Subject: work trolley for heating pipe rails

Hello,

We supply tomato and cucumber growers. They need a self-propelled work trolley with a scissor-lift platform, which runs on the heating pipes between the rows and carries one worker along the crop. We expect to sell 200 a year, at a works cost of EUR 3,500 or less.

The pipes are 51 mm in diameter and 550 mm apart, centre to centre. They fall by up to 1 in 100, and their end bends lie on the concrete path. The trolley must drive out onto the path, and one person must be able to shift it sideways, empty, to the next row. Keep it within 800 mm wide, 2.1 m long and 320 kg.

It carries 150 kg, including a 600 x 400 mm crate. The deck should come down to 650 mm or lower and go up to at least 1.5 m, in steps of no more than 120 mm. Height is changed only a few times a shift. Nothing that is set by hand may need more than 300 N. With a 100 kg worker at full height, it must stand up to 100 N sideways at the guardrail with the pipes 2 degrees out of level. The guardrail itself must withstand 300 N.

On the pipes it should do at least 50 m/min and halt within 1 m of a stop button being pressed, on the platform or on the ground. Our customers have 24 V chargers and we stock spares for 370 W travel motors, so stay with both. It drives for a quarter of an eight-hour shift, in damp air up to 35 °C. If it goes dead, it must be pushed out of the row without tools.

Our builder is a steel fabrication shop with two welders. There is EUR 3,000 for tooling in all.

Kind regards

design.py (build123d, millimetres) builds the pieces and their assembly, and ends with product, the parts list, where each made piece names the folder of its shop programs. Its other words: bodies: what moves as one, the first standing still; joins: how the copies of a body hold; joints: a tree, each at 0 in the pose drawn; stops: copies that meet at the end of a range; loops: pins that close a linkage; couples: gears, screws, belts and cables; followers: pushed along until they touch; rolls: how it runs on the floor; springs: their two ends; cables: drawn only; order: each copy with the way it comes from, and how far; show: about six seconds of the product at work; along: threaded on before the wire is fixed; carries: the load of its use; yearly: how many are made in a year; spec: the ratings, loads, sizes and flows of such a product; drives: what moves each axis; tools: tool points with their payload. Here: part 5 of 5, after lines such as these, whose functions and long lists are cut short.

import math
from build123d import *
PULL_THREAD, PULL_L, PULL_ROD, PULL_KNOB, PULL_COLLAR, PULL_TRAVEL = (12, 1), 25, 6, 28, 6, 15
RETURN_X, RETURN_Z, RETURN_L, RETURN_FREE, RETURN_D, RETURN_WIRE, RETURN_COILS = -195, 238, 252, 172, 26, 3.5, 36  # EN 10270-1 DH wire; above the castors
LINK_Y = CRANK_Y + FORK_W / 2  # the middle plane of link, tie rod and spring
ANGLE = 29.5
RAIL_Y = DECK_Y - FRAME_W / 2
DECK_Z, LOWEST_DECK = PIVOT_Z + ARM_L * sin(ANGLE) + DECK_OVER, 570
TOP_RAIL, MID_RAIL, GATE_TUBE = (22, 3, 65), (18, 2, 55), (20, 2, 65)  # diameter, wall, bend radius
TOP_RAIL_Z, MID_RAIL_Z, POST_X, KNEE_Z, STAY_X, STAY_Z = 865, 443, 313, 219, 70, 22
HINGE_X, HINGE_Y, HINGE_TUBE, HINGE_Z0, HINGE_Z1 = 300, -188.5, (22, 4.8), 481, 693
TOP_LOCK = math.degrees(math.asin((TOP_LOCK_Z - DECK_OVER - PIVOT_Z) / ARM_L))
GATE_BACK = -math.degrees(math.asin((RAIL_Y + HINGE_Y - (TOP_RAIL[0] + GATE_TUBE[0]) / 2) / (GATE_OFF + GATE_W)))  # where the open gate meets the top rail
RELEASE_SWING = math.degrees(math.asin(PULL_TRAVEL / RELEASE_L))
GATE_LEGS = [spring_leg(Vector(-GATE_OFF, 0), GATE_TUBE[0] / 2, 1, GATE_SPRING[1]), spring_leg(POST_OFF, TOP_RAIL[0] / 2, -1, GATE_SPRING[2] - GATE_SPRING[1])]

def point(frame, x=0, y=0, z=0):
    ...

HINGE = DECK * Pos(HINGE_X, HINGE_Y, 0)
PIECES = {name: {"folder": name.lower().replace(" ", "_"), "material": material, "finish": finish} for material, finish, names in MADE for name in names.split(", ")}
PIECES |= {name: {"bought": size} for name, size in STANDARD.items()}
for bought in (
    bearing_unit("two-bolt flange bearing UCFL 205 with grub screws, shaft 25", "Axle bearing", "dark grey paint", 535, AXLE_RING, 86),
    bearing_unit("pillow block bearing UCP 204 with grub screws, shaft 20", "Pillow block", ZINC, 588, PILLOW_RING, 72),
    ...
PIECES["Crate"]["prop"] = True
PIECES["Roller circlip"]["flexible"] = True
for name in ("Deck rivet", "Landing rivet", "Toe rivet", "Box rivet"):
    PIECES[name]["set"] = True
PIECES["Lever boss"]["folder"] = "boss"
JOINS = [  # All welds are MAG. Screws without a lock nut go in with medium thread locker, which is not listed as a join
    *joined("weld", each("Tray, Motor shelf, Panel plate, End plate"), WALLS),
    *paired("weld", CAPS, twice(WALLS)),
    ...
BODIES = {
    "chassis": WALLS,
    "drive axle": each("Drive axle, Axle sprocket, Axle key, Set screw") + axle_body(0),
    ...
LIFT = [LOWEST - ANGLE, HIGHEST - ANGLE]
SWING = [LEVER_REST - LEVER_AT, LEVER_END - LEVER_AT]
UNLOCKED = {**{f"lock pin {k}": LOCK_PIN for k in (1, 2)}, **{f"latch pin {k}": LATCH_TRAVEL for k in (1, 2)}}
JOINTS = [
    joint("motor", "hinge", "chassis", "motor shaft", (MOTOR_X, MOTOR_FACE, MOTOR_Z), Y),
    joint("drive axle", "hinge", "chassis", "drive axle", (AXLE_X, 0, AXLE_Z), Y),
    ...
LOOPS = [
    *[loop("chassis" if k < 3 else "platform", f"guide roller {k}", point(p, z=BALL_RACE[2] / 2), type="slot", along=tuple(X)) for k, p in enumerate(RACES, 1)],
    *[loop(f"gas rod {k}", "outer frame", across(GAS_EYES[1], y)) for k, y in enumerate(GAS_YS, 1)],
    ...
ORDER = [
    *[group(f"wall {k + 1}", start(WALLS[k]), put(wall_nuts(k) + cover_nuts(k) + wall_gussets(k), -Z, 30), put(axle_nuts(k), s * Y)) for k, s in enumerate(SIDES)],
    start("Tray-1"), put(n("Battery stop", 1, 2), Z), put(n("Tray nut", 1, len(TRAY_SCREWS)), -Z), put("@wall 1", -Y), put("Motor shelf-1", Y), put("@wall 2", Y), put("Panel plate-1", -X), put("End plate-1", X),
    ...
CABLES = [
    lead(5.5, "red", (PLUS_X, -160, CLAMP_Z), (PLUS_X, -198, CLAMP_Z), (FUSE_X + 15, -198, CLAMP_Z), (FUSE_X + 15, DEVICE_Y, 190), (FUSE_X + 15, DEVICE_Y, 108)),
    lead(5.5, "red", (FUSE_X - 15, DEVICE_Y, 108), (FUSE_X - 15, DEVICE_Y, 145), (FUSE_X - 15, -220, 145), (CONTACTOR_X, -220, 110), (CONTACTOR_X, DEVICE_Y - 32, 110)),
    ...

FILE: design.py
product = {
    "name": "Greenhouse pipe rail trolley with a scissor platform",
    "yearly": 200,
    "pieces": PIECES,
    "bodies": BODIES,
    "joins": JOINS,
    "joints": JOINTS,
    "loops": LOOPS,
    "stops": [
        {"joint": "lift", "at": LIFT[0], "between": ["Lock roller-1", "Buffer-1"]},
        {"joint": "lift", "at": LIFT[1], "between": ["Guide roller-1", "Stop post-1"]},
        {"joint": "wheel lever", "at": SWING[0], "between": ["Lever-1", "Lever stop-1"]},
        {"joint": "wheel lever", "at": SWING[1], "between": ["Lever-1", "Lever stop-2"]},
        {"joint": "gate", "at": GATE_BACK, "between": ["Gate-1", "Top rail-1"]},
        {"joint": "gate", "at": 90, "between": ["Gate tab-1", "Top rail-1"]},
    ],
    "couples": [{"follows": "drive axle", "drive": "motor", "between": ["Axle sprocket-1", "Motor sprocket-1"], "belt": "Chain-1"},
                {"follows": "release lever", "drive": "brake release", "ratio": RELEASE_SWING / PULL_TRAVEL, "cable": True}],
    "followers": [{"joint": "extension", "between": ["Roller stop-1", "Lock roller-1"], "toward": -1}],
    "springs": [
        {"copy": "Return spring-1", "from": ["tie rod", (RETURN_X, LINK_Y, RETURN_Z)], "to": ["chassis", (RETURN_X - RETURN_L, LINK_Y, RETURN_Z)]},
        {"copy": "Gate spring-1", **{end: [body, tuple(point(HINGE * Pos(0, 0, HINGE_Z1 + 0.5), *(foot + way)))] for end, body, (foot, way) in zip(("from", "to"), ("gate", "platform"), GATE_LEGS)}},
    ],
    "rolls": {"along": [1, 0, 0], "wheels": [["drive axle", "Rail wheel-1"], ["idle axle", "Rail wheel-3"]], "driven_by": "drive axle"},
    # 370 W at 3000 rpm through 12:1 at 88 %; the board limits the current to 25 A
    "drives": [{"joint": "motor", "by": ["Gearmotor-1", "Gearmotor shaft-1"], "rated": 12.4, "peak": 15.9, "speed": 1500, "brake": True}],
    "tools": [{"on": "Deck-1", "at": [-200, 0, DECK_Z], "payload_kg": 150}],
    "carries": [{"on": ["Deck-1"], "newtons": 1500}],
    "cables": CABLES,
    "order": ORDER,
    "show": [
        {"move": {"wheel lever": SWING[0]}, "seconds": 0.5},
        {"move": UNLOCKED, "seconds": 0.3},
        {"move": {"lift": LIFT[0]}, "seconds": 1.1},
        {"move": {"lift": TOP_LOCK - ANGLE}, "seconds": 1.6},
        {"move": dict.fromkeys(UNLOCKED, 0), "seconds": 0.3},
        {"move": {"gate hook": 90}, "seconds": 0.2},
        {"move": {"gate": 90}, "seconds": 0.5},
        {"move": {"motor": 720}, "seconds": 1.6, "steady": True},
    ],
    "spec": {"grams": 295000, "size": [1930, None, None], "volts": 24, "watts": 370,
             "loads": [{"on": "Top rail-1", "newtons": 300, "way": [0, 1, 0], "at": [POST_X, RAIL_Y, DECK_Z + TOP_RAIL_Z - TOP_RAIL[2]]}, {"joint": "wheel lever", "newtons": 300}]},
}
